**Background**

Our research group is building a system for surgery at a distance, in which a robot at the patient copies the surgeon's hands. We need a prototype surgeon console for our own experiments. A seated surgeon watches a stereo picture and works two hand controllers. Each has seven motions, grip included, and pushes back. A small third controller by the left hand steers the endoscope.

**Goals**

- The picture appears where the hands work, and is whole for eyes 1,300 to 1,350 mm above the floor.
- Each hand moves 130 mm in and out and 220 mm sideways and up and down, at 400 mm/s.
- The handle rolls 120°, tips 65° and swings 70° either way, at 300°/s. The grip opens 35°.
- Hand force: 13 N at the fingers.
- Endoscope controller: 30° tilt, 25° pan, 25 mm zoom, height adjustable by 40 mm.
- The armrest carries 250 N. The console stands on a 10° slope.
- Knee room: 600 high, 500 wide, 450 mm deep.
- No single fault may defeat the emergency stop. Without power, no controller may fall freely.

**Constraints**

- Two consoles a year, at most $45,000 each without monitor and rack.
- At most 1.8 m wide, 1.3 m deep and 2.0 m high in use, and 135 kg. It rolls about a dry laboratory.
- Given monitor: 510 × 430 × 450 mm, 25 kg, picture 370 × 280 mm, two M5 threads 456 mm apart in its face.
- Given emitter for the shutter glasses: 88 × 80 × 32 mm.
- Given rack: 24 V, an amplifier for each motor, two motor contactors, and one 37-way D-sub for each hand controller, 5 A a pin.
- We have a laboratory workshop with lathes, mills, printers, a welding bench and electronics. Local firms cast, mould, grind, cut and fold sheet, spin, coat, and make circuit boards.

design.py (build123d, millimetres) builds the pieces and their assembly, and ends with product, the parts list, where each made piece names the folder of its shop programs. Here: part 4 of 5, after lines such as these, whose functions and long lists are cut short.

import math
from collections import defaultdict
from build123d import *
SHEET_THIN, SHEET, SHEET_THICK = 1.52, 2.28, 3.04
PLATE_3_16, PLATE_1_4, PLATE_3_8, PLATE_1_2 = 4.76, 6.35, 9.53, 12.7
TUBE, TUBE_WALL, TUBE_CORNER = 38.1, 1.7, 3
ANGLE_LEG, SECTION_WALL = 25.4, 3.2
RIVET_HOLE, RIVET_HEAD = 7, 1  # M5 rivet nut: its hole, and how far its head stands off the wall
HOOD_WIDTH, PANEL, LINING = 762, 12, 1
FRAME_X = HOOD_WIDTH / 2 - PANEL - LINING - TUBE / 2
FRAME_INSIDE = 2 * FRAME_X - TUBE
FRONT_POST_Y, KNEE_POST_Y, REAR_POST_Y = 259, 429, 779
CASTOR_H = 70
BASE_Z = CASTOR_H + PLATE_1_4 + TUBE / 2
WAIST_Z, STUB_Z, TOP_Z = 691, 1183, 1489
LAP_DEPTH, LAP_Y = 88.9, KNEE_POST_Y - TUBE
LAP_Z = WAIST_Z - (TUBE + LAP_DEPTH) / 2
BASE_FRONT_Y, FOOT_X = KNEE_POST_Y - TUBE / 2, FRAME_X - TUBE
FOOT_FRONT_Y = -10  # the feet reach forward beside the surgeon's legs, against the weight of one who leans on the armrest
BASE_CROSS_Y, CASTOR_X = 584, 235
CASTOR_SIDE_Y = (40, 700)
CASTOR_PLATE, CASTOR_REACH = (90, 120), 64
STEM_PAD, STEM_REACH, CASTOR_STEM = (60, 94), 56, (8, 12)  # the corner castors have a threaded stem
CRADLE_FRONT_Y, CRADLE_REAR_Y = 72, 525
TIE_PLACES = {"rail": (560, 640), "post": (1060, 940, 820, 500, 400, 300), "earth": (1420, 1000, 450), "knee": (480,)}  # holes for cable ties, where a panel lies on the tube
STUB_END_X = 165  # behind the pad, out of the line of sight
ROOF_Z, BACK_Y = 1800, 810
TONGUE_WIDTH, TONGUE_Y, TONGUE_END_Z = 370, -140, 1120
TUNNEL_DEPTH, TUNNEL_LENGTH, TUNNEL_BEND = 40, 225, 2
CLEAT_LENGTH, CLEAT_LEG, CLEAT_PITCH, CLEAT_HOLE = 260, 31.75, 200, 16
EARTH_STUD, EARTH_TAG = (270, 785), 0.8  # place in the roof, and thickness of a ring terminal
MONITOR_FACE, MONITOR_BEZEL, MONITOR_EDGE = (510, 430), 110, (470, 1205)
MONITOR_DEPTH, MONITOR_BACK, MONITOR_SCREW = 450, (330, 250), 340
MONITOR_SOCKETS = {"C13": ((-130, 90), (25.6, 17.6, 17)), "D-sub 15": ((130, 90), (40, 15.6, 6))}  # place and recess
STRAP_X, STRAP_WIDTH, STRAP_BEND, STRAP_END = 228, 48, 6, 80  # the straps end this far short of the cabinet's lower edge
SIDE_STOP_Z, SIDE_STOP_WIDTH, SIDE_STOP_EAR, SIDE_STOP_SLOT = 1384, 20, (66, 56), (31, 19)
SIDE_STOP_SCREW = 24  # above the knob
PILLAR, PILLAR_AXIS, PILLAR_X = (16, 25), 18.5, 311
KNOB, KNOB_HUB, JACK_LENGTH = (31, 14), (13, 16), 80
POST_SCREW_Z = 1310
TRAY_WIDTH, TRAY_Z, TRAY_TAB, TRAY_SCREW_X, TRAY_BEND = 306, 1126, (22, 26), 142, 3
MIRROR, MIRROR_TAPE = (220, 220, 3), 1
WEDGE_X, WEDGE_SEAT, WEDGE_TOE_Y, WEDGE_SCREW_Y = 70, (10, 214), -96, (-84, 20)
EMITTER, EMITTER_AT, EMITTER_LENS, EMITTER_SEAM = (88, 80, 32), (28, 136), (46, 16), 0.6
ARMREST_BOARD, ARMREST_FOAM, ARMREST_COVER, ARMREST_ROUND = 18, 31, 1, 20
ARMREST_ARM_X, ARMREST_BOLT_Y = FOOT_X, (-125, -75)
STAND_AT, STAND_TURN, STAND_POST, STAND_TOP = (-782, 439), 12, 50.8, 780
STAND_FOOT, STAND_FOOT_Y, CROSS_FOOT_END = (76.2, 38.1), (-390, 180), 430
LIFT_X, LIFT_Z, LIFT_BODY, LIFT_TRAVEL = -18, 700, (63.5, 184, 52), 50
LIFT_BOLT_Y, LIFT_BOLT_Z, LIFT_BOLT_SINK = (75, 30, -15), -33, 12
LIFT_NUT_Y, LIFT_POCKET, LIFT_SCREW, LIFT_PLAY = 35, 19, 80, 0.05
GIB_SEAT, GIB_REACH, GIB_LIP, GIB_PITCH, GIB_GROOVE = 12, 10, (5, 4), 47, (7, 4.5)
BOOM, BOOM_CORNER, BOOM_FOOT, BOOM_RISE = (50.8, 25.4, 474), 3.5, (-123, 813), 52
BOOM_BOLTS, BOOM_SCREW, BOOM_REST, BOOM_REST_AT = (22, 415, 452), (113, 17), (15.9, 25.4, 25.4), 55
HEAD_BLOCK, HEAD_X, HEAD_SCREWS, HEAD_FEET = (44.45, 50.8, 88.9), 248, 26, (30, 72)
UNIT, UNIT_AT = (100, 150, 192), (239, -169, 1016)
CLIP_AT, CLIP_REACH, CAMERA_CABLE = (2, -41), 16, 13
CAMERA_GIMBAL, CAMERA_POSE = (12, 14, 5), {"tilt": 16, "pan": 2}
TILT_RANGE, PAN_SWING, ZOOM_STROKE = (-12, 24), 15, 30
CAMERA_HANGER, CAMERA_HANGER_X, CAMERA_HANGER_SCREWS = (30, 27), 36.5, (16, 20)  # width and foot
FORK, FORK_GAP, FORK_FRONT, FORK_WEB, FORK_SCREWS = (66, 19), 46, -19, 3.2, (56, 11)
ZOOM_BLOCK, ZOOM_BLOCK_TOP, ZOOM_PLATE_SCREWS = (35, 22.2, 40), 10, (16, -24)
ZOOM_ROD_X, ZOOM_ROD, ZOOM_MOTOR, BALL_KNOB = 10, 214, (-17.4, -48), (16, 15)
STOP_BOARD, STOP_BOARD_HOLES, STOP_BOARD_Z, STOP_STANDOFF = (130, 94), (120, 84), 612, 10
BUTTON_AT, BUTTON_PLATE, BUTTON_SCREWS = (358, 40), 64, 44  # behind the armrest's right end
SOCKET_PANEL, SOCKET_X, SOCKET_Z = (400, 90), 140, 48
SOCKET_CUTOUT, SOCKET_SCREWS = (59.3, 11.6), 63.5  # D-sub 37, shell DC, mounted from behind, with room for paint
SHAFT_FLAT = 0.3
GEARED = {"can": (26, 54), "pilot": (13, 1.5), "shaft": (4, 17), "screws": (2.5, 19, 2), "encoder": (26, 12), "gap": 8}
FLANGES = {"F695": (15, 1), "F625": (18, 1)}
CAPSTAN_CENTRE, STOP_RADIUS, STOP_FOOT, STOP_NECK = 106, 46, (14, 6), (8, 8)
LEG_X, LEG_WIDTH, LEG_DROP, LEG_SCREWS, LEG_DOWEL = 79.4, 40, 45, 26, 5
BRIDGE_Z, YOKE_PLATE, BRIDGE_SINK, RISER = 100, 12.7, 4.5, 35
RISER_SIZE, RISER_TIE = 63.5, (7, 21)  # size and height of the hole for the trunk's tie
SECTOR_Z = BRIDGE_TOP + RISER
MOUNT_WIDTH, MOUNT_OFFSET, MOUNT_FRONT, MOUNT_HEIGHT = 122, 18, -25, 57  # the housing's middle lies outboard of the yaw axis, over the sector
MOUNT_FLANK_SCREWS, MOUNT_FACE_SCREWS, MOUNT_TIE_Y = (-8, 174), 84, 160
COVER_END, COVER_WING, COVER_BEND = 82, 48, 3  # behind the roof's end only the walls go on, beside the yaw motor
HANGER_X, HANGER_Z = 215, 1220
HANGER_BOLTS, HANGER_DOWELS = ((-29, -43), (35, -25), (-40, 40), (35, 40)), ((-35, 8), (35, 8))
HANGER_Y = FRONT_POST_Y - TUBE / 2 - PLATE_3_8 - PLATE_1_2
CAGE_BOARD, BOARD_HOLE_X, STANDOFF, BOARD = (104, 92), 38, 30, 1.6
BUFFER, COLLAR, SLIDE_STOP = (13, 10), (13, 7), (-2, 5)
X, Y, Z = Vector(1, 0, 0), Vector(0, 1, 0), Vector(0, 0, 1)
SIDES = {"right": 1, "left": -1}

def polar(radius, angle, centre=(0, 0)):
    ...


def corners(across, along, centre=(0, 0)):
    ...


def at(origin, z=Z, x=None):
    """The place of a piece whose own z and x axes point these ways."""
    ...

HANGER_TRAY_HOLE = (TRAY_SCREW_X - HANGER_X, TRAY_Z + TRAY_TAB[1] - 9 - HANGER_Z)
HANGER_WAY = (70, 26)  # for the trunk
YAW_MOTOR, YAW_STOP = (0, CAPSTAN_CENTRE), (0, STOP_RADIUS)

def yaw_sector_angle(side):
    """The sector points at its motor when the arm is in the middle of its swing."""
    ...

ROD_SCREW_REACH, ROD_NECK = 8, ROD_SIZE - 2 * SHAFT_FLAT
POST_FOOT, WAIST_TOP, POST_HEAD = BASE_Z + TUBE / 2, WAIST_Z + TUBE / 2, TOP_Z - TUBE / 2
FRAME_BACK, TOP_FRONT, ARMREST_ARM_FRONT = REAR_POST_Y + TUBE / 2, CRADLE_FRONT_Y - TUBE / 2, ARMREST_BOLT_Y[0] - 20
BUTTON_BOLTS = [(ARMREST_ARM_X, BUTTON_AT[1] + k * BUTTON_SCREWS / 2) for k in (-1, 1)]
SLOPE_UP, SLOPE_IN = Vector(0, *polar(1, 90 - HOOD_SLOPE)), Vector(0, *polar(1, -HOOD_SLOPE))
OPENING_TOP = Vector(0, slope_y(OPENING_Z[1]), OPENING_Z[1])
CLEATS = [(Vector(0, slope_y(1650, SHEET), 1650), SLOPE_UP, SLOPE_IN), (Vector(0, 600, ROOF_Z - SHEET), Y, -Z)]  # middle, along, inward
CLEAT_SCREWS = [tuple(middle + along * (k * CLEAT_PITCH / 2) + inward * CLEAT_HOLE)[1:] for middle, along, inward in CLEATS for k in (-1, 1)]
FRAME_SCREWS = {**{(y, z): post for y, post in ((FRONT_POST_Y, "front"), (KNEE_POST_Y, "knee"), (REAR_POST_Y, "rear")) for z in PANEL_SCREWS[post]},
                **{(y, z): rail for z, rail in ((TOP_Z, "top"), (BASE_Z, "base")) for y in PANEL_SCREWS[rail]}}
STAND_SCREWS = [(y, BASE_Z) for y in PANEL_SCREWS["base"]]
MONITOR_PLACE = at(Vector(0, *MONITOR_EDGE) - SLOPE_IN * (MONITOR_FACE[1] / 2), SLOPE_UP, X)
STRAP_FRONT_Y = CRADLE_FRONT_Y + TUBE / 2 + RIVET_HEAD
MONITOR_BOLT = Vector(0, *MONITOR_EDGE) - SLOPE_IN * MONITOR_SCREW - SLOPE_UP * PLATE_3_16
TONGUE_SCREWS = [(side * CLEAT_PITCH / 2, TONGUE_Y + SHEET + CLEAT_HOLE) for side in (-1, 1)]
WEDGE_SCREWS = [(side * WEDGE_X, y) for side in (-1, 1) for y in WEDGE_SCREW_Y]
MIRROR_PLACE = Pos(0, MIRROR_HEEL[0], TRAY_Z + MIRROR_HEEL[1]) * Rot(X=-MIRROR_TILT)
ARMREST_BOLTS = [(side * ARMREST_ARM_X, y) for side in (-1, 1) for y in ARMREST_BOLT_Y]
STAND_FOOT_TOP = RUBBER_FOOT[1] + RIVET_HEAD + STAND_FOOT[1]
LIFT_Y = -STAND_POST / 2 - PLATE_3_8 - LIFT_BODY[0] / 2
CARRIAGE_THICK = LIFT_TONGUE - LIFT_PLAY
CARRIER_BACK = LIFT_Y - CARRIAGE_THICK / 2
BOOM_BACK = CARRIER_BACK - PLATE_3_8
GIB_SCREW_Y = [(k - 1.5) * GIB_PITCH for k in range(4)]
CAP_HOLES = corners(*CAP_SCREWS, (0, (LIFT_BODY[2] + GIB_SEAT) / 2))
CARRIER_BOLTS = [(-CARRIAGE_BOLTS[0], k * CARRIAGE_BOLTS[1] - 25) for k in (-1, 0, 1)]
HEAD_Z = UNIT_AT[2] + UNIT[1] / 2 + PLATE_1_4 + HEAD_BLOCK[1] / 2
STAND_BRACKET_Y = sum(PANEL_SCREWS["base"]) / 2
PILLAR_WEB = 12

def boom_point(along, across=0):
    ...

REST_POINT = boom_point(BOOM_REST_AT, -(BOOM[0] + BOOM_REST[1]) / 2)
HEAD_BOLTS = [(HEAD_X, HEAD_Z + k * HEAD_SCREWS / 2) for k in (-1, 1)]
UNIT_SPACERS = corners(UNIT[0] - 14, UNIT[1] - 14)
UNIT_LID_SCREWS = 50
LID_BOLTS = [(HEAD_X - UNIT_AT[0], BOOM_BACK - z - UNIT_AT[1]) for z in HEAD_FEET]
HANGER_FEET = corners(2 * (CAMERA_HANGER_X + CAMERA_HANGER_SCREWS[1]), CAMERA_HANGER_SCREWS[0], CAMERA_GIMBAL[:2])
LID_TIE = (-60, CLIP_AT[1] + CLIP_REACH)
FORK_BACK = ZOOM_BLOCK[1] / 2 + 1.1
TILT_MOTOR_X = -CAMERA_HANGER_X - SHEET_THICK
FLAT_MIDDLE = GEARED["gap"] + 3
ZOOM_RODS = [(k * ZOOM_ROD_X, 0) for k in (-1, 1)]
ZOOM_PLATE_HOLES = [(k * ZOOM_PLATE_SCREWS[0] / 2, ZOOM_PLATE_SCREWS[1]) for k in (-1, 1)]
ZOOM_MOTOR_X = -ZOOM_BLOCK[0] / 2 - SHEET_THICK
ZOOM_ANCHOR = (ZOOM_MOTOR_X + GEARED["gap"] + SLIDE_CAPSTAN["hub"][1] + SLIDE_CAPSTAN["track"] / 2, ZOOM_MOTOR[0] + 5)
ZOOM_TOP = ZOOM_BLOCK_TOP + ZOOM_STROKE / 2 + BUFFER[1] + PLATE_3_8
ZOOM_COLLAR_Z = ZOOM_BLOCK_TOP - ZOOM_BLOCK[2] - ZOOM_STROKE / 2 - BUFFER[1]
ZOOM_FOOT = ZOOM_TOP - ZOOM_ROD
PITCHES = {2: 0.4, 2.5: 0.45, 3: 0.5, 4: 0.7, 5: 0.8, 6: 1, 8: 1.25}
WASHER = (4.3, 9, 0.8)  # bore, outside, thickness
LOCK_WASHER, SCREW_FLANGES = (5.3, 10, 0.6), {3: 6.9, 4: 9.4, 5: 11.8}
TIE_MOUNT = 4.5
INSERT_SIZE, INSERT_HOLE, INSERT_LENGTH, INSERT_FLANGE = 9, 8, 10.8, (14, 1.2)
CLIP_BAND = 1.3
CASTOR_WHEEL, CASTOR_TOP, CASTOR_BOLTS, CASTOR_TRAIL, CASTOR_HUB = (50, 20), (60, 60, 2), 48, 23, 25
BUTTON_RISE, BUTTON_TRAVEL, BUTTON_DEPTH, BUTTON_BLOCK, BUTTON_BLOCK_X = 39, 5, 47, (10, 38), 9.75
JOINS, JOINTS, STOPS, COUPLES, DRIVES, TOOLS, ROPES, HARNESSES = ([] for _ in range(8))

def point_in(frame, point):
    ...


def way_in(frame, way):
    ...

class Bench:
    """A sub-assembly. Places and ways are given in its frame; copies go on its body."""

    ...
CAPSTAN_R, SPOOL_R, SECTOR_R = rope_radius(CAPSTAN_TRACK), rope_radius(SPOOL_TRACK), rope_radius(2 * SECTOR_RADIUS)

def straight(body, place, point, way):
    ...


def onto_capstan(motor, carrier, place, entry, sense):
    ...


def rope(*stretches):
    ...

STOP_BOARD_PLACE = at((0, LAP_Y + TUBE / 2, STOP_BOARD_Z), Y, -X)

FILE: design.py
def weld_frame(b):
    """TIG welded in a jig and painted; plugs, rivet nuts, dowels and castors follow."""
    half, tubes = FRAME_INSIDE / 2, {}

    def along_y(piece, side, y, z, way, weld):
        return b.put(piece, at((side * FRAME_X, y, z), Y, side * X), way, 60, weld=weld)

    def upright(piece, side, y, z, weld, x_way=None):
        return b.put(piece, at((side * FRAME_X, y, z), Z, x_way or side * X), side * X, 60, weld=weld)

    def across(piece, y, z, drilled_side, way, between):
        return b.put(piece, at((-half, y, z), X, drilled_side.cross(X)), way, 60, weld=[tubes[between, side] for side in (1, -1)])

    tubes["base", 1] = along_y("Base rail", 1, BASE_FRONT_Y, BASE_Z, Z, [])
    middle = b.put("Cross rail", at((-half, BASE_CROSS_Y, BASE_Z), X, Y), Z, 60, weld=tubes["base", 1])
    tubes["back"] = b.put("Cross rail", at((-half, REAR_POST_Y, BASE_Z), X, -Z), Z, 60, weld=tubes["base", 1])
    tubes["base", -1] = along_y("Base rail", -1, BASE_FRONT_Y, BASE_Z, -X, [middle, tubes["back"]])
    castors = [(at((side * CASTOR_X, BASE_CROSS_Y - CASTOR_REACH, CASTOR_H)), middle) for side in (1, -1)]
    for side in (1, -1):
        tubes["foot", side] = b.put("Front foot", at((side * FOOT_X, FOOT_FRONT_Y, BASE_Z), Y, -X), Z, 60, weld=[middle, tubes["base", side]])
        castors.append((at((side * (FOOT_X + STEM_REACH), CASTOR_SIDE_Y[0], CASTOR_H), Z, side * Y), tubes["foot", side]))
        castors.append((at((side * (FRAME_X - STEM_REACH), CASTOR_SIDE_Y[1], CASTOR_H), Z, -side * Y), tubes["base", side]))
    b.put("Socket panel", at((0, FRAME_BACK + SHEET_THIN, BASE_Z), -Y, X), Y, weld=tubes["back"])  # stitch welded
    for place, rail in castors:
        b.put("Castor pad" if rail == middle else "Stem pad", place, -Z, weld=rail)
    for hand, side in SIDES.items():
        tubes["rear", side] = upright("Rear post", side, REAR_POST_Y, POST_FOOT, tubes["base", side])
        tubes["knee", side] = upright("Knee post", side, KNEE_POST_Y, POST_FOOT, tubes["base", side])
        tubes["waist", side] = along_y("Waist rail", side, FRONT_POST_Y - TUBE / 2, WAIST_Z, Z, [tubes["rear", side], tubes["knee", side]])
        tubes["front", side] = upright(f"{hand.title()} front post", side, FRONT_POST_Y, WAIST_TOP, tubes["waist", side], -Y if side > 0 else -X)
        posts = [tubes["front", side], tubes["rear", side]]
        tubes["upper", side] = along_y("Upper rail", side, FRONT_POST_Y + TUBE / 2, STUB_Z, side * X, posts)
        tubes["top", side] = along_y("Top rail", side, TOP_FRONT, TOP_Z, Z, posts)
        tubes["stub", side] = b.put("Master stub", at((side * STUB_END_X, FRONT_POST_Y, STUB_Z), side * X, side * Y), -Y, 60, weld=posts[0])
        tubes["pad", side] = b.put("Master pad", at((side * HANGER_X, FRONT_POST_Y - TUBE / 2 - PLATE_3_8 * (side < 0), HANGER_Z), -side * Y, side * X), -Y, weld=tubes["stub", side])
    tubes["lap"] = b.put("Lap rail", at((-FRAME_X - TUBE / 2, LAP_Y, LAP_Z), X, Y), -Y, 200, weld=[tubes[tube, side] for tube in ("knee", "waist") for side in (1, -1)])
    across("Cross rail", REAR_POST_Y, WAIST_Z - TUBE, Z, Y, "rear")
    tubes["head"] = across("Drilled cross rail", REAR_POST_Y, TOP_Z, Y, Z, "top")
    tubes["cradle"] = across("Drilled cross rail", CRADLE_REAR_Y, STUB_Z, Z, Z, "upper")
    tubes["brow"] = across("Drilled cross rail", CRADLE_FRONT_Y, TOP_Z, Y, Z, "top")
    for side in (1, -1):
        b.put("Saddle", at((side * STRAP_X - PLATE_3_8 / 2, 0, 0), X, Y), Z, weld=tubes["cradle"])
        b.put("Board bar", STOP_BOARD_PLACE * Pos(side * STOP_BOARD_HOLES[0] / 2, 0), Y, weld=tubes["lap"])
        tubes["arm", side] = b.put("Armrest arm", at((side * ARMREST_ARM_X, ARMREST_ARM_FRONT, WAIST_Z), Y, -X), Z, weld=[tubes["lap"], tubes["waist", side]])
    for side in (1, -1):
        b.put("Tube plug", at((side * FOOT_X, FOOT_FRONT_Y, BASE_Z), -Y), -Y, press=tubes["foot", side])
        b.put("Tube plug", at((side * ARMREST_ARM_X, ARMREST_ARM_FRONT, WAIST_Z), -Y), -Y, press=tubes["arm", side])
        b.put("Tube plug", at((side * FRAME_X, FRONT_POST_Y - TUBE / 2, WAIST_Z), -Y), -Y, press=tubes["waist", side])
        b.put("Tube plug", at((side * FRAME_X, BASE_FRONT_Y, BASE_Z), -Y), -Y, press=tubes["base", side])
        b.put("Tube plug", at((side * FRAME_X, FRAME_BACK, BASE_Z), Y), Y, press=tubes["base", side])
        b.put("Tube plug", at((side * FRAME_X, FRAME_BACK, TOP_Z), Y), Y, press=tubes["top", side])
        b.rivet_nuts("Rivet nut", [((side * (FRAME_X + TUBE / 2), *p), tubes[tube, side]) for p, tube in FRAME_SCREWS.items()], side * X)
        rails = (("head", REAR_POST_Y, TOP_Z), ("brow", CRADLE_FRONT_Y, TOP_Z))
        b.rivet_nuts("Rivet nut", [((side * STRAP_X, y + TUBE / 2, z), tubes[rail]) for rail, y, z in rails], Y)
        for x, z in HANGER_DOWELS:
            b.put("Dowel 5x20", at((side * HANGER_X + x, FRONT_POST_Y - TUBE / 2 - 0.5, HANGER_Z + z), -Y), -Y, press=tubes["pad", side])
        b.rivet_nuts("Rivet nut", [((side * FRAME_X, FRONT_POST_Y - TUBE / 2, SIDE_STOP_Z + SIDE_STOP_SCREW), tubes["front", side])], -Y)
        b.rivet_nuts("Rivet nut", [((side * half, FRONT_POST_Y, POST_SCREW_Z), tubes["front", side])], -side * X)
    b.rivet_nuts("Rivet nut", [((*p, WAIST_TOP), tubes["arm", 1]) for p in BUTTON_BOLTS], Z)
    for n, (place, rail) in enumerate(castors, 1):
        (x, y, z), fork, wheel = place.position, f"castor {n} swivel", f"castor {n} wheel"
        parts = ("Castor plate", "Castor fork", "Castor wheel") if rail == middle else ("Stem castor head", "Stem castor fork", "Stem castor wheel")
        b.step([b.copy(part, Pos(x, y, z) * Rot(Z=-90), body) for part, body in zip(parts, (None, fork, wheel))], -Z, 40)
        JOINTS.append({"name": fork, "type": "hinge", "on": "frame", "moves": fork, "at": [x, y, z], "axis": [0, 0, 1]})
        JOINTS.append({"name": wheel, "type": "hinge", "on": fork, "moves": wheel, "at": [x, y + CASTOR_TRAIL, CASTOR_WHEEL[0] / 2], "axis": [1, 0, 0]})
        if rail == middle:
            b.screws("Screw M6x16", [(*p, z - CASTOR_TOP[2]) for p in corners(CASTOR_BOLTS, CASTOR_BOLTS, (x, y))], -Z)
            b.screws("Lock nut M6", [(*p, z + PLATE_1_4) for p in corners(CASTOR_BOLTS, CASTOR_BOLTS, (x, y))], Z)
    return tubes


def fit_display(b):
    for side in (1, -1):
        b.put("Cradle strap", Pos(side * STRAP_X, 0, 0), SLOPE_UP, 100)
    b.screws("Screw M5x20", [(side * STRAP_X, STRAP_FRONT_Y + PLATE_3_16, TOP_Z) for side in (1, -1)], Y)
    b.step([b.copy("Monitor", MONITOR_PLACE), b.copy("Monitor screen", MONITOR_PLACE)], SLOPE_UP, 350)
    b.screws("Screw M5x16", [MONITOR_BOLT + X * (side * STRAP_X) for side in (1, -1)], -SLOPE_UP, 20)
    for hand, side in SIDES.items():
        face, stop = Vector(side * FRAME_X, FRONT_POST_Y - TUBE / 2 - RIVET_HEAD, SIDE_STOP_Z), Bench(f"{hand} side stop") if side > 0 else b
        stop.put("Side stop", at(face - Y * (PLATE_3_16 * (side < 0)), -side * Y, side * X), -Y)
        if side > 0:  # the jack screw pushes the monitor against the far stop
            foot = Vector(PILLAR_X, face.Y - PLATE_3_16, SIDE_STOP_Z)
            stop.put("Pillar nut", at(foot, -Y, X), -Y)
            stop.screws("Screw M5x12, thread lock", [foot + Y * PLATE_3_16], Y)
            end = Vector(MONITOR_FACE[0] / 2 + JACK_LENGTH, foot.Y - PILLAR_AXIS, SIDE_STOP_Z)
            stud, = stop.screws("Jack stud", [end], X, 90)
            stop.put("Jack knob", at(end - X * 12, X), X, 30, glue=stud)  # thread lock
            b.take(stop, -Y, 40)
        b.screws("Button screw M5x20", [face - Y * PLATE_3_16 + Z * SIDE_STOP_SCREW], -Y)
        inside = Vector(side * (FRAME_INSIDE / 2 - RIVET_HEAD), FRONT_POST_Y, POST_SCREW_Z)
        b.screws("Flanged screw M5x16", [inside], -side * X)


def fit_mirror(b):
    carrier = Bench("mirror carrier")
    tray = carrier.put("Mirror tray", Location())
    wedges = {side: carrier.put("Mirror wedge", at((side * WEDGE_X - PLATE_3_8 / 2, 0, TRAY_Z), X, Y)) for side in (-1, 1)}
    carrier.screws("Button screw M3x8", [(*p, TRAY_Z - SHEET) for p in WEDGE_SCREWS], -Z)
    pads = [carrier.put("Mirror pad", MIRROR_PLACE * Pos(side * WEDGE_X, -sum(WEDGE_SEAT) / 2, 0), Z, 30, glue=wedge) for side, wedge in wedges.items()]
    carrier.put("Mirror", MIRROR_PLACE * Pos(0, -MIRROR[1] / 2, MIRROR_TAPE), Z, 80, glue=pads)
    b.take(carrier, -Y, 400)
    b.screws("Screw M5x12, thread lock", [(side * TRAY_SCREW_X, HANGER_Y - SHEET, HANGER_Z + HANGER_TRAY_HOLE[1]) for side in (1, -1)], -Y)
    place = Pos(*EMITTER_AT, TRAY_Z)
    b.steps.append({"put": [b.copy("Emitter", place), b.copy("Emitter window", place)], "path": [[0, 0, 75], [0, -350, 0]]})
    JOINS.append(["Emitter-1", tray, "glue"])  # double-sided tape keeps it behind the mirror


def panel_screws(b, side, points, bracket=0):
    b.screws("Flanged screw M5x30", [(side * (HOOD_WIDTH / 2 + bracket), *p) for p in points], side * X, 40)


def fit_covers(b):
    outside = HOOD_WIDTH / 2
    for hand, side in SIDES.items():
        panel = Bench(f"{hand} side panel")
        board = panel.put("Side panel", at((side * (outside - PANEL / 2) - PANEL / 2, 0, 0), X, Y))
        panel.put("Side lining", at((side * (outside - PANEL - LINING / 2) - LINING / 2, 0, 0), X, Y), -side * X, glue=board)
        b.take(panel, side * X, 80)
        panel_screws(b, side, [p for p in FRAME_SCREWS if side > 0 or p not in STAND_SCREWS])
    hood = Bench("hood")
    sheet = hood.put("Hood", Location())
    hood.put("Earth stud", at((*EARTH_STUD, ROOF_Z), -Z), Z, press=sheet)
    places = [(at(middle + X * (side * (outside - PANEL - RIVET_HEAD)), (-side * X).cross(inward), -side * X), inward) for side in (1, -1) for middle, _, inward in CLEATS]
    places.append((at((0, TONGUE_Y + SHEET, TRAY_Z + RIVET_HEAD), -X, Z), Y))
    cleats = [hood.put("Hood cleat", place, inward, weld=sheet) for place, inward in places]  # stitch welded
    hood.put("Window tunnel", at(OPENING_TOP + SLOPE_IN * (SHEET + TUNNEL_DEPTH / 2), SLOPE_UP, SLOPE_IN), SLOPE_IN, weld=sheet)  # tacked
    for cleat, (place, _) in zip(cleats, places):
        hood.rivet_nuts("Long rivet nut", [(point_in(place, (0, CLEAT_HOLE, k * CLEAT_PITCH / 2)), cleat) for k in (-1, 1)], Vector(way_in(place, -X)))
    hood.put("Window frame", Location(), -Y, glue=sheet)  # bonding tape, after painting
    b.take(hood, -Y, 500)
    for side in (1, -1):
        panel_screws(b, side, CLEAT_SCREWS)
    b.screws("Button screw M5x20", [(*p, TRAY_Z - SHEET) for p in TONGUE_SCREWS], -Z)


EARTH_SCREWS = [Vector(side * STRAP_X, FRAME_BACK + RIVET_HEAD, TOP_Z) for side in (1, -1)]


def fit_earth(b):
    """Each ring terminal has a screw of its own, on a seat that is masked from paint."""
    b.screws("Lock washer", [p + Y * EARTH_TAG for p in EARTH_SCREWS], Y)
    screws = b.screws("Screw M5x16", [p + Y * (EARTH_TAG + LOCK_WASHER[2]) for p in EARTH_SCREWS], Y)
    b.screws("Washer M4", [(*EARTH_STUD, ROOF_Z - SHEET - EARTH_TAG)], -Z)
    b.screws("Lock nut M4", [(*EARTH_STUD, ROOF_Z - SHEET - EARTH_TAG - WASHER[2])], -Z)
    return screws


BUTTON_PLACE = Pos(*BUTTON_AT, WAIST_TOP + RIVET_HEAD + PLATE_3_16)


def fit_stop_button(b):
    station = Bench("stop button")
    station.put("Button plate", BUTTON_PLACE * Pos(0, 0, -PLATE_3_16))
    station.step([station.copy("Stop button body", BUTTON_PLACE), station.copy("Stop button head", BUTTON_PLACE, "stop button")], Z, 40)
    station.put("Stop button nut", BUTTON_PLACE, -Z)
    station.put("Stop button contacts", BUTTON_PLACE, -Z)
    b.take(station, X, 60)
    b.screws("Button screw M5x20", [(*p, BUTTON_PLACE.position.Z) for p in BUTTON_BOLTS], Z)
    JOINTS.append({"name": "stop button", "type": "slide", "on": "frame", "moves": "stop button", "at": point_in(BUTTON_PLACE, (0, 0, BUTTON_RISE)), "axis": [0, 0, -1],
                   "range": [0, BUTTON_TRAVEL], "holds_by": ["Stop button head-1", "Stop button body-1"]})


def fit_armrest(b):
    rest, under = Bench("armrest"), WAIST_TOP + INSERT_FLANGE[1]
    board = rest.put("Armrest board", Pos(0, 0, under))
    for p in ARMREST_BOLTS:
        rest.put("Wood insert", at((*p, under), -Z), -Z)
    foam = rest.put("Armrest foam", Pos(0, 0, under + ARMREST_BOARD), glue=board)
    rest.steps.append({"put": [cover := rest.copy("Armrest cover", Pos(0, 0, under))], "in_place": "wound"})  # it is stretched over the foam
    JOINS.extend([cover, other, "glue"] for other in (board, foam))
    b.take(rest, Z, 40)
    b.screws("Screw M6x12", [(*p, WAIST_TOP - TUBE_WALL) for p in ARMREST_BOLTS], -Z, 60)


STAND_PLACE = Pos(*STAND_AT) * Rot(Z=STAND_TURN)
LIFT_PLACE = STAND_PLACE * at((LIFT_X, LIFT_Y, LIFT_Z), -X, -Y)


class CameraMaster:
    """Tilt and pan sit on the shafts of their gear motors; a capstan and rope drive the handle's slide, which zooms."""

    def __init__(self):
        self.unit, self.motors = STAND_PLACE * Pos(*UNIT_AT), {}
        self.gimbal = self.unit * Pos(*CAMERA_GIMBAL)
        self.fork = self.gimbal * Rot(X=-CAMERA_POSE["tilt"])
        self.block = self.fork * Rot(Y=-CAMERA_POSE["pan"])
        self.bench = self.build_frame()
        self.list_axes()

    def build_slide(self):
        b, foot, moving = Bench("camera slide", self.block, "camera block"), ZOOM_BLOCK_TOP - ZOOM_BLOCK[2], "camera handle"
        block = b.put("Zoom block", Location())
        self.pan_pin = b.put("Pivot pin", at((0, ZOOM_BLOCK[1] / 2, 0), Y), Y, press=block)
        for p in ZOOM_RODS:
            for z, out in ((ZOOM_BLOCK_TOP, Z), (foot, -Z)):
                b.put("Ball bush", at((*p, z), -out), out, 25, glue=block)  # retaining compound, cured on the rods
        drive = Bench("zoom drive", self.block, b.body)
        drive.put("Zoom plate", at((ZOOM_MOTOR_X, 0, 0), X, Y))
        self.motors["zoom"] = drive.motor("zoom", (ZOOM_MOTOR_X, *ZOOM_MOTOR), X, Z, -Y, SHEET_THICK, "camera zoom", -Y)
        b.take(drive, -X, 40)
        b.screws("Screw M3x10", [(ZOOM_MOTOR_X, *p) for p in ZOOM_PLATE_HOLES], -X)

        def rod_screws(bench, rods, z):
            bench.screws("Set screw M3x4, thread lock", [(x, ROD_NECK / 2 + 4, z) for x, _ in rods], Y, 15, moving)

        handle = Bench(moving, self.block, moving)
        handle.put("Zoom bar", Pos(0, 0, ZOOM_FOOT))
        handle.tensioner("Vented screw", (*ZOOM_ANCHOR, ZOOM_FOOT), -Z, 4)
        handle.screws("Screw M4x16", [(0, 0, ZOOM_FOOT + PLATE_3_8)], Z)
        self.knob = handle.put("Ball knob", at((0, 0, ZOOM_FOOT), -Z), -Z)
        handle.screws("Zoom rod", [(*p, ZOOM_FOOT) for p in ZOOM_RODS], Z)
        rod_screws(handle, ZOOM_RODS, ZOOM_FOOT + PLATE_3_8 / 2)
        collar = handle.put("Stop collar", at((ZOOM_ROD_X, 0, ZOOM_COLLAR_Z), -Z, Y), Z, 120)
        rod_screws(handle, ZOOM_RODS[1:], ZOOM_COLLAR_Z - COLLAR[1] / 2)
        lower = handle.put("Buffer", Pos(ZOOM_ROD_X, 0, ZOOM_COLLAR_Z), Z, 120, glue=collar)
        b.take(handle, -Z, 110)
        head = Bench("handle top", self.block, moving)
        bar = head.put("Zoom bar", Pos(0, 0, ZOOM_TOP - PLATE_3_8))
        head.screws("Vented screw", [(*ZOOM_ANCHOR, ZOOM_TOP)], Z)
        upper = head.put("Buffer", at((ZOOM_ROD_X, 0, ZOOM_TOP - PLATE_3_8), -Z), -Z, glue=bar)
        b.take(head, Z, 30)
        rod_screws(b, ZOOM_RODS, ZOOM_TOP - PLATE_3_8 / 2)
        STOPS.extend({"joint": "camera zoom", "at": k * ZOOM_STROKE / 2, "between": [buffer, block]} for k, buffer in ((-1, lower), (1, upper)))
        for j, z in ((1, ZOOM_TOP - 6), (-1, ZOOM_FOOT + 6)):
            rope(straight(moving, self.block, (*ZOOM_ANCHOR, z), -j * Z), onto_capstan(self.motors["zoom"], b.body, self.block * at((ZOOM_ANCHOR[0], *ZOOM_MOTOR), X, Z), -90, -j))
        return b

    def build_gimbal(self):
        fork, flat = Bench("camera fork", self.fork, "camera fork"), GEARED["shaft"][0] / 2 - SHAFT_FLAT
        arms = fork.put("Camera fork", Location())
        tilt_pin = fork.put("Tilt pin", at((FORK[0] / 2, 0, 0), X), X, press=arms)
        self.motors["pan"] = fork.gear_motor((0, FORK_FRONT, 0), Y, X, FORK_WEB, self.block, "camera block", X)
        fork.take(self.build_slide(), Y, 60)
        fork.screws("Set screw M3x5, thread lock", [point_in(Rot(Y=-CAMERA_POSE["pan"]), (0, FORK_FRONT + FLAT_MIDDLE, flat + 5))], Vector(way_in(Rot(Y=-CAMERA_POSE["pan"]), Z)), 10, "camera block")
        bar = fork.put("Fork bar", at((0, FORK_BACK, 0), Y, X), Y)
        fork.screws("Screw M3x8", [(x, FORK_BACK + SHEET_THICK, z) for x, z in corners(*FORK_SCREWS)], Y)
        pan_ring = fork.bearing("F695", at((0, FORK_BACK + SHEET_THICK + FLANGES["F695"][1], 0), -Y), Y, bar, "camera block")
        b = Bench("camera gimbal", self.gimbal, "boom")
        b.put("Camera hanger", at((-CAMERA_HANGER_X, 0, 0), Z, Y))
        self.motors["tilt"] = b.gear_motor((TILT_MOTOR_X, 0, 0), X, Y, SHEET_THICK, self.fork, fork.body, -Y)
        b.take(fork, X, 100)
        b.screws("Set screw M3x5, thread lock", [point_in(Rot(X=-CAMERA_POSE["tilt"]), (TILT_MOTOR_X + FLAT_MIDDLE, 0, flat + 5))], Vector(way_in(Rot(X=-CAMERA_POSE["tilt"]), Z)), 10, fork.body)
        hanger = b.put("Camera hanger", at((CAMERA_HANGER_X, 0, 0), Z, -Y), X)
        tilt_ring = b.bearing("F695", at((FLANGES["F695"][1] - TILT_MOTOR_X, 0, 0), -X), X, hanger, fork.body)
        JOINS.extend([[pan_ring, self.pan_pin, "glue"], [tilt_ring, tilt_pin, "glue"]])  # retaining compound that lets go by hand
        return b

    def build_frame(self):
        b, half, top = Bench("camera master", self.unit, "boom"), UNIT[2] / 2, UNIT[1] / 2 + PLATE_1_4
        self.lid = b.put("Unit lid", Pos(0, 0, UNIT[1] / 2))
        b.put("Head block", Pos(-Vector(UNIT_AT)) * at((HEAD_X, BOOM_BACK, HEAD_Z), -Y, X))
        b.screws("Button screw M5x20", [(*p, UNIT[1] / 2) for p in LID_BOLTS], -Z)
        b.take(self.build_gimbal(), -Z, 40)
        b.screws("Screw M4x10", [(*p, UNIT[1] / 2 - SHEET_THICK) for p in HANGER_FEET], -Z, 15)
        b.put("Unit plate", at((half, 0, 0), X, Y), X)
        b.screws("Screw M3x12", [(half + PLATE_1_4 / 2, k * UNIT_LID_SCREWS / 2, top) for k in (-1, 1)], Z)
        self.spacers = b.screws("Unit spacer", [(half, *p) for p in UNIT_SPACERS], -X)
        b.put("Unit plate", at((-half, 0, 0), -X, -Y), -X)
        for k in (-1, 1):
            b.screws("Flush screw M4x12", [(k * (half + PLATE_1_4), *p) for p in UNIT_SPACERS], k * X)
        b.screws("Screw M3x12", [(-half - PLATE_1_4 / 2, k * UNIT_LID_SCREWS / 2, top) for k in (-1, 1)], Z)
        self.clip = b.put("Cable clip", Pos(*CLIP_AT, top))
        b.put("Flanged screw M5x10", Pos(*CLIP_AT, top + 2 * CLIP_BAND))
        return b

    def list_axes(self):
        """Rated is the gear motor's lasting torque, and peak the amplifier's limit. The gearheads' friction holds the light handle without power."""
        for axis, on, moves, frame, way, ends, rated, peak, speed in (
            ("tilt", "boom", "camera fork", self.gimbal, -X, [end - CAMERA_POSE["tilt"] for end in TILT_RANGE], 0.7, 0.97, 180),
            ("pan", "camera fork", "camera block", self.fork, -Y, [k * PAN_SWING - CAMERA_POSE["pan"] for k in (-1, 1)], 0.7, 0.97, 180),
            ("zoom", "camera block", "camera handle", self.block, -Z, [k * ZOOM_STROKE / 2 for k in (-1, 1)], 15, 21, 200),
        ):
            motor = self.motors[axis]
            JOINTS.append({"name": "camera " + axis, "type": "slide" if axis == "zoom" else "hinge", "on": on, "moves": moves, "at": point_in(frame, (0, 0, 0)), "axis": way_in(frame, way), "range": ends})
            DRIVES.append({"joint": "camera " + axis, "by": [motor["stator"], motor["rotor"]], "rated": rated, "peak": peak, "speed": speed, "brake": False})
        COUPLES.append({"follows": self.motors["zoom"]["body"], "drive": "camera zoom", "ratio": round(-math.degrees(1 / CAPSTAN_R), 3), "cable": True})
        TOOLS.append({"on": self.knob, "at": point_in(self.block, (0, 0, ZOOM_FOOT - BALL_KNOB[1])), "payload_kg": 0.1})


def weld_stand():
    b, z, (front, rear) = Bench("side stand", STAND_PLACE), STAND_FOOT_TOP - STAND_FOOT[1] / 2, STAND_FOOT_Y
    across, inset = rear + STAND_FOOT[0] / 2, STAND_FOOT[0] / 2
    foot = b.put("Stand foot", at((0, front, z), Y, X))
    cross = b.put("Cross foot", at((-inset, across, z), X, -Y), Y, weld=foot)
    post = b.put("Side post", Pos(0, 0, STAND_FOOT_TOP), Z, weld=foot)
    b.put("Post pad", at((0, -STAND_POST / 2, LIFT_Z), -Y, X), -Y, weld=post)
    b.put("Stand bracket", STAND_PLACE.inverse() * at((-HOOD_WIDTH / 2, STAND_BRACKET_Y, 0), Z, Y), Z, weld=cross)
    b.put("Post plug", Pos(0, 0, STAND_TOP), Z, press=post)
    for point, out, tube in (((0, front), -Y, foot), ((-inset, across), -X, cross), ((CROSS_FOOT_END, across), X, cross)):
        b.put("Foot plug", at((*point, z), out), out, press=tube)
        seat = Vector(*point, z - STAND_FOOT[1] / 2) - out * inset
        b.rivet_nuts("Rivet nut", [(seat, tube)], -Z)
        b.screws("Rubber foot", [seat - Z * RIVET_HEAD], -Z)
    return b


def build_lift():
    """A hexagon key in the lead screw sets the camera master's height; the thread locks itself."""
    b, (width, length, _) = Bench("lift", LIFT_PLACE), LIFT_BODY
    body, carriage = b.put("Lift body", Location()), Bench("lift carriage", LIFT_PLACE, "boom")
    carriage.put("Lift carriage", at((-CARRIAGE_THICK / 2, 0, 0), X, -Z))
    nut = carriage.put("Pillar nut", at((0, LIFT_NUT_Y, 0), -Z, Y), -Z)
    carriage.screws("Screw M5x20", [(0, LIFT_NUT_Y, PILLAR_WEB)], Z, 60)
    b.take(carriage, Z, 40)
    for k in (-1, 1):
        b.put("Lift gib", at((k * width / 2, 0, 0), -k * X, -Z), k * X)
        b.screws("Screw M4x16", [(k * (width / 2 - BRIDGE_SINK), y, -GIB_SEAT / 2) for y in GIB_SCREW_Y], k * X)
    screw, = b.screws("Lead screw", [(0, length / 2 - 6.1, -PILLAR_AXIS)], Y, 90, "lead screw")
    b.put("Lift cap", cap := at((0, length / 2, 0), Y, X), Y)
    b.screws("Screw M4x16", [point_in(cap, (*p, PLATE_1_4)) for p in CAP_HOLES], Y)
    axis, turns = {"at": point_in(LIFT_PLACE, (0, LIFT_NUT_Y, -PILLAR_AXIS)), "on": "frame", "holds_by": [screw, nut]}, LIFT_TRAVEL / PITCHES[6]
    JOINTS.append({"name": "lead screw", "type": "hinge", "moves": "lead screw", "axis": [0, 0, 1], "range": [-180 * turns, 180 * turns], **axis})
    JOINTS.append({"name": "lift", "type": "slide", "moves": "boom", "axis": [0, 0, 1], "range": [-LIFT_TRAVEL / 2, LIFT_TRAVEL / 2], **axis})
    COUPLES.append({"follows": "lift", "drive": "lead screw", "ratio": -PITCHES[6] / 360, "between": [nut, screw]})
    STOPS.extend({"joint": "lift", "at": k * LIFT_TRAVEL / 2, "between": [nut, body]} for k in (-1, 1))
    return b


def build_side_stand(camera):
    b = weld_stand()
    b.take(build_lift(), -Y, 40)
    b.screws("Screw M6x60", [(LIFT_X - LIFT_BOLT_Z, LIFT_Y - LIFT_BODY[0] / 2 + LIFT_BOLT_SINK, LIFT_Z + y) for y in LIFT_BOLT_Y], -Y, 80)
    b.body, behind = "boom", at((0, CARRIER_BACK, 0), -Y, X)
    rise = Vector(math.cos(math.radians(BOOM_RISE)), 0, math.sin(math.radians(BOOM_RISE)))
    b.put("Boom carrier", behind, -Y)
    b.screws("Black screw M6x20", [(LIFT_X + x, BOOM_BACK, LIFT_Z + z) for x, z in CARRIER_BOLTS], -Y)
    b.put("Boom rest", at((REST_POINT[0], BOOM_BACK, REST_POINT[1]), -Y, rise), -Y)
    b.screws("Screw M6x20", [(REST_POINT[0], CARRIER_BACK, REST_POINT[1])], Y)
    boom = b.put("Boom", place := at((BOOM_FOOT[0], BOOM_BACK - BOOM[1] / 2, BOOM_FOOT[1]), rise, Y.cross(rise)), -Y)
    heads, (x, z) = [(x, BOOM_BACK - SECTION_WALL, z) for x, z in map(boom_point, BOOM_BOLTS)], boom_point(*BOOM_SCREW)
    b.screws("Screw M6x12", heads[:1], -Y, 50)
    b.screws("Screw M5x35", [(x, BOOM_BACK - BOOM[1], z)], -Y, 50)
    b.put("Head link", behind, Y)
    b.screws("Screw M6x12", heads[1:], -Y, 50)
    b.put("Boom plug", place * Rot(X=180), -rise, 20, press=boom)
    b.put("Boom plug", place * Pos(0, 0, BOOM[2]), rise, 20, press=boom)
    b.take(camera.bench, -Y, 60)
    b.screws("Screw M6x20", [(x, CARRIER_BACK, z) for x, z in HEAD_BOLTS], Y)
    return b


def fit_stop_board(b):
    """It stands on the back of the lap rail, out of the knees' reach."""
    seats = [Vector(point_in(STOP_BOARD_PLACE, (*p, PLATE_1_4))) for p in corners(*STOP_BOARD_HOLES)]
    b.screws("Short standoff", seats, Y)
    b.put("Stop board", STOP_BOARD_PLACE * Pos(0, 0, PLATE_1_4 + STOP_STANDOFF), Y, 70)
    b.screws("Screw M3x8", [seat + Y * (STOP_STANDOFF + BOARD) for seat in seats], Y)


SOCKET_BACK_Y = FRAME_BACK - 1


def fit_sockets(b):
    """They go in from inside, so that each comes out with its cables."""
    for side in (1, -1):
        ears = [side * SOCKET_X + k * SOCKET_SCREWS / 2 for k in (-1, 1)]
        b.put("Panel socket", at((side * SOCKET_X, SOCKET_BACK_Y, BASE_Z + SOCKET_Z), Y), -Y)
        b.screws("Jack post", [(x, FRAME_BACK + SHEET_THIN, BASE_Z + SOCKET_Z) for x in ears], Y)
        b.screws("Lock nut M3", [(x, SOCKET_BACK_Y, BASE_Z + SOCKET_Z) for x in ears], -Y)


# ---------------------------------------------------------------- wiring

AXIS_NETS = {"yaw": "YAW", "pitch": "PITCH", "slide": "SLIDE", "roll": "ROLL", "wrist pitch": "WRIST", "wrist yaw": "THUMB", "grip": "FINGER", "tilt": "TILT", "pan": "PAN", "zoom": "ZOOM"}
PACK_AXES = ("roll", "wrist pitch", "wrist yaw", "grip")
CAGE_AXES, CAMERA_AXES = (*PACK_AXES, "slide", "pitch"), ("tilt", "pan", "zoom")
CAGE_PLUGS = {"pack": 18, "trunk": -15, "slide": (30, 8), "pitch": (30, 22)}  # on the cage board
STOP_TERMINALS = {"rack": 20, "button": 20}  # heights on the stop board
STOP_CORES = {"+24V": "red", "GND": "black", "CONTACTOR_1": "orange", "FEEDBACK": "blue", "CONTACTOR_2": "white"}  # FEEDBACK is 24 V through both contactors' mirror contacts
BUTTON_NETS = ("LOOP_OUT", "CHANNEL_1", "CHANNEL_2", "GND")  # one contact switches plus and the other ground, so a short between them blows the fuse
WIRE_COLOURS = ("red", "orange", "white", "orange", "red", "white")
PAIR_COLOURS, PAIR_SIZE = WIRE_COLOURS[:3], 2.2


def motor_nets(axis):
    name = AXIS_NETS[axis]
    return [name + "_MP", name + "_MN", "+5V", "GND", name + "_A", name + "_B"]


YAW_PAIR, YAW_ENCODER = motor_nets("yaw")[:2], motor_nets("yaw")[2:]
TRUNK_NETS = ["+5V", "GND", *(net + "_OUT" for axis in CAGE_AXES for net in motor_nets(axis)[4:]), "RUN", "GND", *(net for axis in reversed(CAGE_AXES) for net in motor_nets(axis)[:2]), *YAW_PAIR]
AMPS = {"+5V": 0.4, "GND": 0.2, "RUN": 0.2, **{net: 0.04 for net in BUTTON_NETS[:3]},
        **{net: 0.65 if axis in PACK_AXES + CAMERA_AXES else 1.35 for axis in AXIS_NETS for net in motor_nets(axis)[:2]}}

class Harness:
    """Points and ways are given in the frame of the link that carries them."""

    def __init__(self, name, after=None, bench=None):
        self.ends, self.holds, self.runs, self.wires, self.cables = {}, {}, [], [], []
        self.entry = {"name": name, **({"after": after} if after else {}), **vars(self)}
        self.bench = bench
        HARNESSES.append(self.entry)

    def tie(self, name, piece, point, way, frame=Location()):
        self.holds[name] = {**({"tie": piece} if piece else {}), "at": point_in(frame, point), "along": way_in(frame, way)}

    def mount(self, name, piece, face, out, way, size=11):
        """Sticks a tie mount on a face, and ties a bundle of this size to it."""
        mount = self.bench.put("Tie mount", at(face, out, way), out, 10, glue=piece)
        self.tie(name, mount, Vector(face) + out * (TIE_MOUNT + size / 2 + 0.3), way)
        self.entry["after"] = mount

    def strap(self, name, tube, face, out, way, size):
        """Ties a bundle of this size on a tube's face, with the tie round the tube or through its tie hole."""
        self.tie(name, tube, Vector(face) + out * (size / 2 + 0.3), way)

    def run(self, start, length, end, *points, frame=Location(), **words):
        self.runs.append({"via": [start, length, *(point_in(frame, p) for p in points), end], **words})

    def wire(self, net, start, end, size="AWG22"):
        self.wires.append([net, start, end, f"{size} {WIRE_COLOURS[len(self.wires) % 6]} flex", AMPS.get(net, 0.01)])

    def twist_in_pairs(self):
        """Each two wires in turn are cut from twisted pair, which keeps the motors' switching out of the encoders' lines."""
        for k, pair in enumerate(zip(self.wires[::2], self.wires[1::2])):
            colour, (start, end) = PAIR_COLOURS[k % 3], (place.split(".")[0] for place in pair[0][1:3])
            cores = [[net, first.split(".")[1], last.split(".")[1], core, amps] for (net, first, last, _, amps), core in zip(pair, (colour, PAIR_COLOURS[(k + 1) % 3]))]
            self.cables.append({"kind": f"{colour} 2x0.25 flex twisted pair", "d": PAIR_SIZE, "from": start, "to": end, "cores": cores})
        self.wires.clear()

    def motor(self, master, axis, plug, first_pin=1, size="AWG22"):
        name = AXIS_NETS[axis].lower()
        self.ends[name] = master.motors[axis]["leads"]
        for k, net in enumerate(motor_nets(axis)):
            self.wire(net, f"{name}.{k + 1}", f"{plug}.{first_pin + k}", size)


def wire_cage(m):
    for axis, plug, length, points in (("slide", "J2", 85, [(45, 17, 30), (37, 16, 10), (30, 8, -20)]),
                                       ("pitch", "J3", 221, [(-44, 90, 48), (-42, 63, 64), (-38, 43, 67), (-22, 33, 58), (10, 30, 50), (28, 22, 26), (30, 22, -20)])):
        h = Harness(m.own(axis + " leads"), m.trunnions[1])
        h.ends["board"] = {"board": m.board, "ref": plug, "keyed": "the leads reach their own socket only"}
        h.motor(m, axis, "board", size="AWG24")
        h.run(axis, length, "board", *points, frame=m.cage, cover="twisted", dressed=True)


PACK_LEADS = {  # length and way from each motor to the fork behind the pack
    "thumb": (133, (88, -74, 24), (72, -88, 28), (30, -90, 30), (0, -88, 26)), "wrist": (145, (90, -68, 6), (72, -90, 16), (30, -92, 22), (0, -90, 22)),
    "finger": (160, (92, -56, -12), (76, -90, 6), (30, -96, 18), (2, -92, 18)), "roll": (95, (42, -62, 40), (28, -78, 38), (2, -85, 30)),
}


def wire_pack(m):
    """The loop hangs beside the rods, with slack for the whole stroke."""
    h = Harness(m.own("pack loop"), m.hanger)
    h.ends["board"] = {"board": m.board, "ref": "J1"}
    for k, axis in enumerate(PACK_AXES):
        h.motor(m, axis, "board", 6 * k + 1)
    h.tie("fork", None, (-10, -88, 6), -Z, m.pack)
    h.tie("pack", m.posts[2], (36, -79, -6), X, m.pack)
    h.tie("cage", m.spacers[1], (48, -38, 59), (-1, -0.1, 0.4), m.cage)
    for name, (length, *points) in PACK_LEADS.items():
        h.run(name, length, "fork", *points, frame=m.pack, cover="twisted", dressed=True)
    h.run("fork", 59, "pack", (-4, -85, -10), (14, -80, -9), frame=m.pack, cover="twisted", dressed=True)
    h.run("pack", 420, "cage", (50, -350, -26), (88, -336, -44), (125, -260, -35), (135, -160, -15), (100, -75, 30), frame=m.cage, cover="twisted")
    coil = [(4 + 34 * x, -58 - 1.7 * k + 3 * z, 46 + 22 * z) for k, (x, z) in enumerate(polar(1, a) for a in range(90, 586, 45))]  # spare length
    h.run("cage", 416, "board", (28, -48, 70), *coil, (8, -81, 25), (28, -80, 18), (32, -79, 0), (27, -78, -20), (18, -72, -38), frame=m.cage, cover="twisted", dressed=True)


def yaw_plug(m, out, mate):
    return {"by": "Micro-Fit 2x3", "at": point_in(m.base, (m.side * 46, CAPSTAN_CENTRE - 10, 236)), "out": way_in(m.base, out), "row": way_in(m.base, X), "mates": m.own(mate)}


def wire_yaw_motor(m):
    """A plug pair beside the motor lets it be changed with the trunk in place."""
    h = Harness(m.own("yaw leads"), m.hanger)
    h.ends["plug"] = yaw_plug(m, -Y, "trunk.yaw")
    h.motor(m, "yaw", "plug", size="AWG24")
    h.run("yaw", 96, "plug", (m.side * 6, -42, 244), (m.side * 23, -54, 241), (m.side * 41, -45, 238), frame=m.base * Pos(*YAW_MOTOR), cover="sleeve", dressed=True)


MASTER_NETS = TRUNK_NETS + YAW_ENCODER


def master_plug(m, sense, mate):
    return {"by": "D-sub 37", "at": [m.side * 310, 350, 1240], "out": list(Vector(m.side * 0.3, 1, -0.2).normalized() * sense), "row": [0, 0.2, 1], "mates": m.own(mate)}


def wire_trunk(m):
    """One loop round the pitch axis and one round the yaw axis, then through the hanger to the plug at which the master comes off."""
    h, side = Harness(m.own("trunk"), m.cover), m.side
    h.ends["board"] = {"board": m.board, "ref": "J4"}
    h.ends["yaw"] = yaw_plug(m, Y, "yaw leads.plug")
    h.ends["plug"] = {**master_plug(m, -1, "frame cable.plug"), "fitted_in_place": True}
    for n, net in enumerate(MASTER_NETS, 1):
        h.wire(net, f"board.{n}" if n <= len(TRUNK_NETS) else f"yaw.{motor_nets('yaw').index(net) + 1}", f"plug.{n}")
    for n, net in enumerate(YAW_PAIR, 1):  # back from the board's relay
        h.wire(net, f"board.{len(TRUNK_NETS) + n}", f"yaw.{n}")
    h.twist_in_pairs()
    h.tie("cage", m.spacers[0], (48, -27, -64), X, m.cage)
    h.tie("leg", m.legs[1], (LEG_X + YOKE_PLATE / 2, -25.5, 60), Z, m.yoke)
    h.tie("bridge", m.bridge, (55, -25.5, 104), -X, m.yoke)
    away = Vector(polar(1, yaw_sector_angle(side) + 180))
    h.tie("riser", m.riser, away * (RISER_SIZE / 2 + 7) + Z * (SECTOR_Z - RISER / 2 - 2), Z + away * 0.15, m.yoke)
    h.tie("mount", m.cover, (side * (MOUNT_WIDTH + SHEET) / 2, MOUNT_TIE_Y, COVER_WING + 7), (0, 1, 0.1), m.housing)
    h.run("board", 103, "cage", (-12, -70, -54), (8, -62, -68), frame=m.cage, cover="twisted")
    h.run("cage", 195, "leg", (88, -52, -58), (105, -62, -20), (96, -40, 20), frame=m.yoke, cover="twisted")
    h.run("leg", 65, "bridge", (78, -26, 93), frame=m.yoke, cover="twisted")
    h.run("bridge", 114 if side > 0 else 44, "riser", *([(-9, -34, 103), (-30, -31, 109)] if side > 0 else [(37, -30, 107)]), frame=m.yoke, cover="sleeve")
    h.run("riser", 385, "mount", (-side * 22, -58, 195), (-side * 8, -36, 255), (side * 40, 20, 265), (side * 74, 90, 238), frame=m.base, cover="sleeve")
    h.run("yaw", 76, "mount", cover="sleeve")
    h.run("mount", 152, "plug", (side * (HANGER_X + HANGER_WAY[0]), HANGER_Y, HANGER_Z + HANGER_WAY[1] - 3), cover="sleeve")


def wire_frame(b, tubes, m):
    """Two screened cables, one for the motors and one for the encoders, from a master's plug down to its socket.
    Each screen's drain wire goes on to a pin of its own, which the rack earths."""
    h, side, inside, bundle = Harness(m.own("frame cable"), bench=b), m.side, m.side * FRAME_INSIDE / 2, 17.7
    cups = Vector(side * SOCKET_X, SOCKET_BACK_Y - 6, BASE_Z + SOCKET_Z)
    pins = {str(n + 1): list(cups + Vector(2.77 * (n % 19 - 9 + n // 19 / 2), 0, 1.42 - 2.84 * (n // 19))) for n in range(37)}
    relief, inward = Vector(side * 235, REAR_POST_Y - 5, POST_FOOT), Vector(-side, -0.6, 0).normalized()
    h.ends["plug"] = master_plug(m, 1, "trunk.plug")
    h.ends["jacket"] = {"by": "strip", "at": list(relief + inward * 30 + Z * (TIE_MOUNT + bundle / 2 + 0.3)), "along": list(inward)}
    h.ends["socket"] = {"on": f"Panel socket-{(3 - side) // 2}", "by": "solder", "at": list(cups), "out": [0, -1, 0], "pins": pins}
    for motors, section, size in ((True, 0.5, 10.1), (False, 0.14, 7.6)):
        cores = [[net, str(n), str(n), WIRE_COLOURS[n % 3], AMPS.get(net, 0.01)] for n, net in enumerate(MASTER_NETS, 1) if net.endswith(("_MP", "_MN")) == motors]
        drain = len(MASTER_NETS) + 1 + motors
        h.cables.append({"kind": f"{len(cores)}x{section} screened cable", "d": size, "from": "plug", "to": "jacket", "cores": cores})
        h.wires.append(["SCREEN", f"jacket.{drain}", f"socket.{drain}", f"{section} mm2 black"])
        h.wires += [[net, "jacket." + pin, "socket." + pin, f"{section} mm2 {colour}", amps] for net, pin, _, colour, amps in cores]
    for name, y in zip(("front", "rail"), TIE_PLACES["rail"]):
        h.strap(name, tubes["upper", side], (side * (FRAME_X - 10), y, STUB_Z + TUBE / 2), Z, Y, bundle)
    for name, z in zip(("post", "chest", "waist", "knee", "shin", "foot"), TIE_PLACES["post"]):
        h.strap(name, tubes["rear", side], (inside, REAR_POST_Y - 5, z), -side * X, -Z, bundle)
    h.mount("relief", tubes["back"], relief, Z, inward, bundle)
    h.run("plug", 186, "front")
    h.run("front", 80, "rail")
    h.run("rail", 256, "post", (side * 312, 730, 1190))
    h.run("post", 120, "chest")
    h.run("chest", 120, "waist")
    h.run("waist", 328, "knee", (inside - side * 13, REAR_POST_Y - 33, WAIST_Z - TUBE))
    h.run("knee", 100, "shin")
    h.run("shin", 100, "foot")
    h.run("foot", 235, "relief", (side * 305, 793, 170))
    h.run("relief", 30, "jacket")
    h.run("jacket", 118, "socket", (side * 178, 736, 136), (side * 148, 742, 142), cover="twisted", dressed=True)


def wire_stop_circuit(tubes):
    back = LAP_Y + TUBE / 2
    h = Harness("stop button wires")
    h.ends["board"] = {"board": "Stop board-1", "ref": "J2"}
    h.strap("lap", tubes["lap"], (180, back, LAP_Z), Y, X, 6)
    h.strap("arm", tubes["arm", 1], (ARMREST_ARM_X, 222, WAIST_TOP), Z, -Y, 6)
    h.strap("button", tubes["arm", 1], (ARMREST_ARM_X + TUBE / 2, BUTTON_AT[1] + 90, WAIST_Z), X, -Y, 6)
    for n, (net, (x, y), length) in enumerate(zip(BUTTON_NETS, corners(2 * BUTTON_BLOCK_X, BUTTON_BLOCK[1]), (172, 69, 178, 75)), 1):
        h.ends[f"nc{n}"] = {"on": "Stop button contacts-1", "by": "ferrule", "at": point_in(BUTTON_PLACE, (x, y, 8 - BUTTON_DEPTH)), "out": way_in(BUTTON_PLACE, y * Y)}
        h.wire(net, f"board.{n}", f"nc{n}.1", "AWG20")
        h.run("button", length, f"nc{n}", *[(x, 25, -56), (x, -35, -60), (x, -48, -48)] * (y < 0), frame=BUTTON_PLACE, dressed=True)
    h.run("board", 120, "lap", cover="sleeve")
    h.run("lap", 366, "arm", (250, 425, 660), (285, 410, 728), cover="sleeve")
    h.run("arm", 108, "button", (331, 176, 714), cover="sleeve")
    h = Harness("stop cable")
    h.ends["board"] = {"board": "Stop board-1", "ref": "J1"}
    h.ends["jacket"] = {"by": "strip", "at": [-125, back + 5.3, LAP_Z], "along": [1, 0, 0]}
    h.ends["rack"] = {"by": "open", "at": [-200, FRAME_BACK + 160, 5], "out": [0, -1, 0]}
    h.strap("lap", tubes["lap"], (-150, back, LAP_Z), Y, -X, 10)
    h.strap("post", tubes["knee", -1], (-FRAME_INSIDE / 2, KNEE_POST_Y, *TIE_PLACES["knee"]), X, -Z, 10)
    h.run("board", 59, "jacket", dressed=True)
    h.run("jacket", 25, "lap")
    h.run("lap", 270, "post", (-270, 424, 595))
    h.run("post", 890, "rack", (-300, 520, 240), (-280, 700, 160), (-275, 830, 190), (-230, 900, 30))
    h.wires += [[net, f"board.{n}", f"jacket.{n}", f"1.5 mm2 {colour}", 0.5] for n, (net, colour) in enumerate(STOP_CORES.items(), 1)]
    h.cables.append({"kind": "grey 5x1.5 cable", "d": 10, "from": "jacket", "to": "rack", "cores": [[net, str(n), str(n), colour, 0.5] for n, (net, colour) in enumerate(STOP_CORES.items(), 1)]})


def wire_camera(m):
    """One cable comes over the lid from the rack; its cores are twisted in sixes to the three motors."""
    h, level = Harness("camera cable", m.clip), UNIT[1] / 2 + PLATE_1_4 + CLIP_BAND + CAMERA_CABLE / 2
    h.ends["jacket"] = {"on": m.lid, "by": "strip", "at": point_in(m.unit, (70, LID_TIE[1], level)), "along": way_in(m.unit, X)}
    h.ends["rack"] = {"by": "open", "at": point_in(STAND_PLACE, (-210, -350, CAMERA_CABLE / 2)), "out": way_in(STAND_PLACE, (0.6, 1, 0))}
    h.holds["clip"] = {"by": m.clip, "at": point_in(m.unit, (CLIP_AT[0], LID_TIE[1], level)), "along": way_in(m.unit, -X)}
    h.tie("lid", m.lid, (*LID_TIE, level), -X, m.unit)
    for name, x in (("right", 62), ("left", -10)):
        h.tie(name, m.spacers[1], (x, UNIT_SPACERS[1][0] - 3, UNIT_SPACERS[1][1] - 8), -X, m.unit)
    for k, axis in enumerate(CAMERA_AXES):
        h.motor(m, axis, "jacket", 6 * k + 1)
    cores = [[net, str(n), str(n), WIRE_COLOURS[(n - 1) % 6], amps] for n, (net, *_, amps) in enumerate(h.wires, 1)]
    h.cables.append({"kind": f"{len(cores)}x0.34 rubber cable", "d": CAMERA_CABLE, "from": "jacket", "to": "rack", "cores": cores})
    h.run("tilt", 124, "left", (-82, -28, 14), (-55, -44, 48), frame=m.unit, cover="twisted", dressed=True)
    h.run("zoom", 170, "left", (-55, -68, -32), (-45, -70, 20), frame=m.unit, cover="twisted")
    h.run("left", 72, "right", cover="twisted", dressed=True)
    h.run("pan", 105, "right", (55, -66, 22), (48, -68, 50), frame=m.unit, cover="twisted")
    h.run("right", 95, "jacket", (84, -56, 64), (98, -54, 86), (92, -30, 91), frame=m.unit, cover="sleeve", dressed=True)
    h.run("jacket", 68, "clip")
    h.run("clip", 62, "lid")
    h.run("lid", 1290, "rack", (108, -194, 1065), (85, -194, 970), (20, -194, 600), (-84, -215, 165), (-145, -245, 30), frame=STAND_PLACE)


def wire_earth(b, tubes):
    """The monitor's mains cord lies on the frame and under the hood, so both are bonded to the rack's earth."""
    screws, green = fit_earth(b), "1.5 mm2 green-yellow"
    h = Harness("hood earth")
    h.ends["frame"] = {"on": screws[0], "by": "ring M5", "at": list(EARTH_SCREWS[0]), "out": [0, 0, 1], "row": [0, 1, 0]}
    h.ends["hood"] = {"on": "Earth stud-1", "by": "ring M4", "at": [*EARTH_STUD, ROOF_Z - SHEET], "out": [-1, 0, 0], "row": [0, 0, -1]}
    h.run("frame", 330, "hood", (STRAP_X, EARTH_STUD[1], ROOF_Z - 50))
    h.wires.append(["PE", "frame.1", "hood.1", green])
    h = Harness("frame earth")
    h.ends["frame"] = {"on": screws[1], "by": "ring M5", "at": list(EARTH_SCREWS[1]), "out": [-1, 0, 0], "row": [0, 1, 0]}
    h.ends["rack"] = {"by": "open", "at": [-FRAME_X, FRAME_BACK + 160, 1.5], "out": [0, -1, 0]}
    for name, z in zip(("head", "waist", "foot"), TIE_PLACES["earth"]):
        h.strap(name, tubes["rear", -1], (10 - FRAME_X, FRAME_BACK, z), Y, -Z, 3)
    h.run("frame", 142, "head")
    h.run("head", 422, "waist")
    h.run("waist", 552, "foot")
    h.run("foot", 530, "rack")
    h.wires.append(["PE", "frame.1", "rack.1", green])


def wire_display(b, tubes):
    """Ready-made leads, which hang behind the frame and go on to the rack."""
    for name, kind, size, amps, plug in (("monitor mains", "mains cord", 7, 1.2, "C13"), ("video", "grey video cable", 6, 0.05, "D-sub 15")):
        h, (x, y) = Harness(name, bench=b), MONITOR_SOCKETS[plug][0]
        h.ends["monitor"] = {"on": "Monitor-1", "by": plug, "at": point_in(MONITOR_PLACE, (x, y, MONITOR_DEPTH)), "out": list(SLOPE_UP), "row": [1, 0, 0]}
        h.mount("head", tubes["head"], (1.3 * x, FRAME_BACK, TOP_Z), Y, -Z, size)
        h.ends["rack"] = {"by": "open", "at": [x - 150, FRAME_BACK + 110, size / 2], "out": [1, 0, 0]}
        h.run("monitor", 420, "head", (x, 690, 1740), (x, 785, 1650))
        h.run("head", 1635, "rack", (x, FRAME_BACK + 20, 700), (x, FRAME_BACK + 60, 120))
        h.cables.append({"kind": kind, "d": size, "from": "monitor", "to": "rack", "amps": amps})
    h, x = Harness("emitter lead", bench=b), EMITTER_AT[0]
    h.ends["emitter"] = {"on": "Emitter-1", "by": "lead", "at": [x, EMITTER_AT[1] + EMITTER[1] / 2, TRAY_Z + EMITTER[2] / 2], "out": [0, 1, 0]}
    h.mount("cradle", tubes["cradle"], (x, CRADLE_REAR_Y, STUB_Z - TUBE / 2), -Z, Vector(0.4, 1, 0), 4)
    h.ends["rack"] = {"by": "open", "at": [0, FRAME_BACK + 160, 2], "out": [1, 0, 0]}
    h.run("emitter", 365, "cradle", (x - 10, 380, 1140))
    h.run("cradle", 1480, "rack", (70, 680, 1060), (100, FRAME_BACK + 20, 700), (110, FRAME_BACK + 110, 80))
    h.cables.append({"kind": "white 3x0.14 cable", "d": 4, "from": "emitter", "to": "rack", "amps": 0.1})
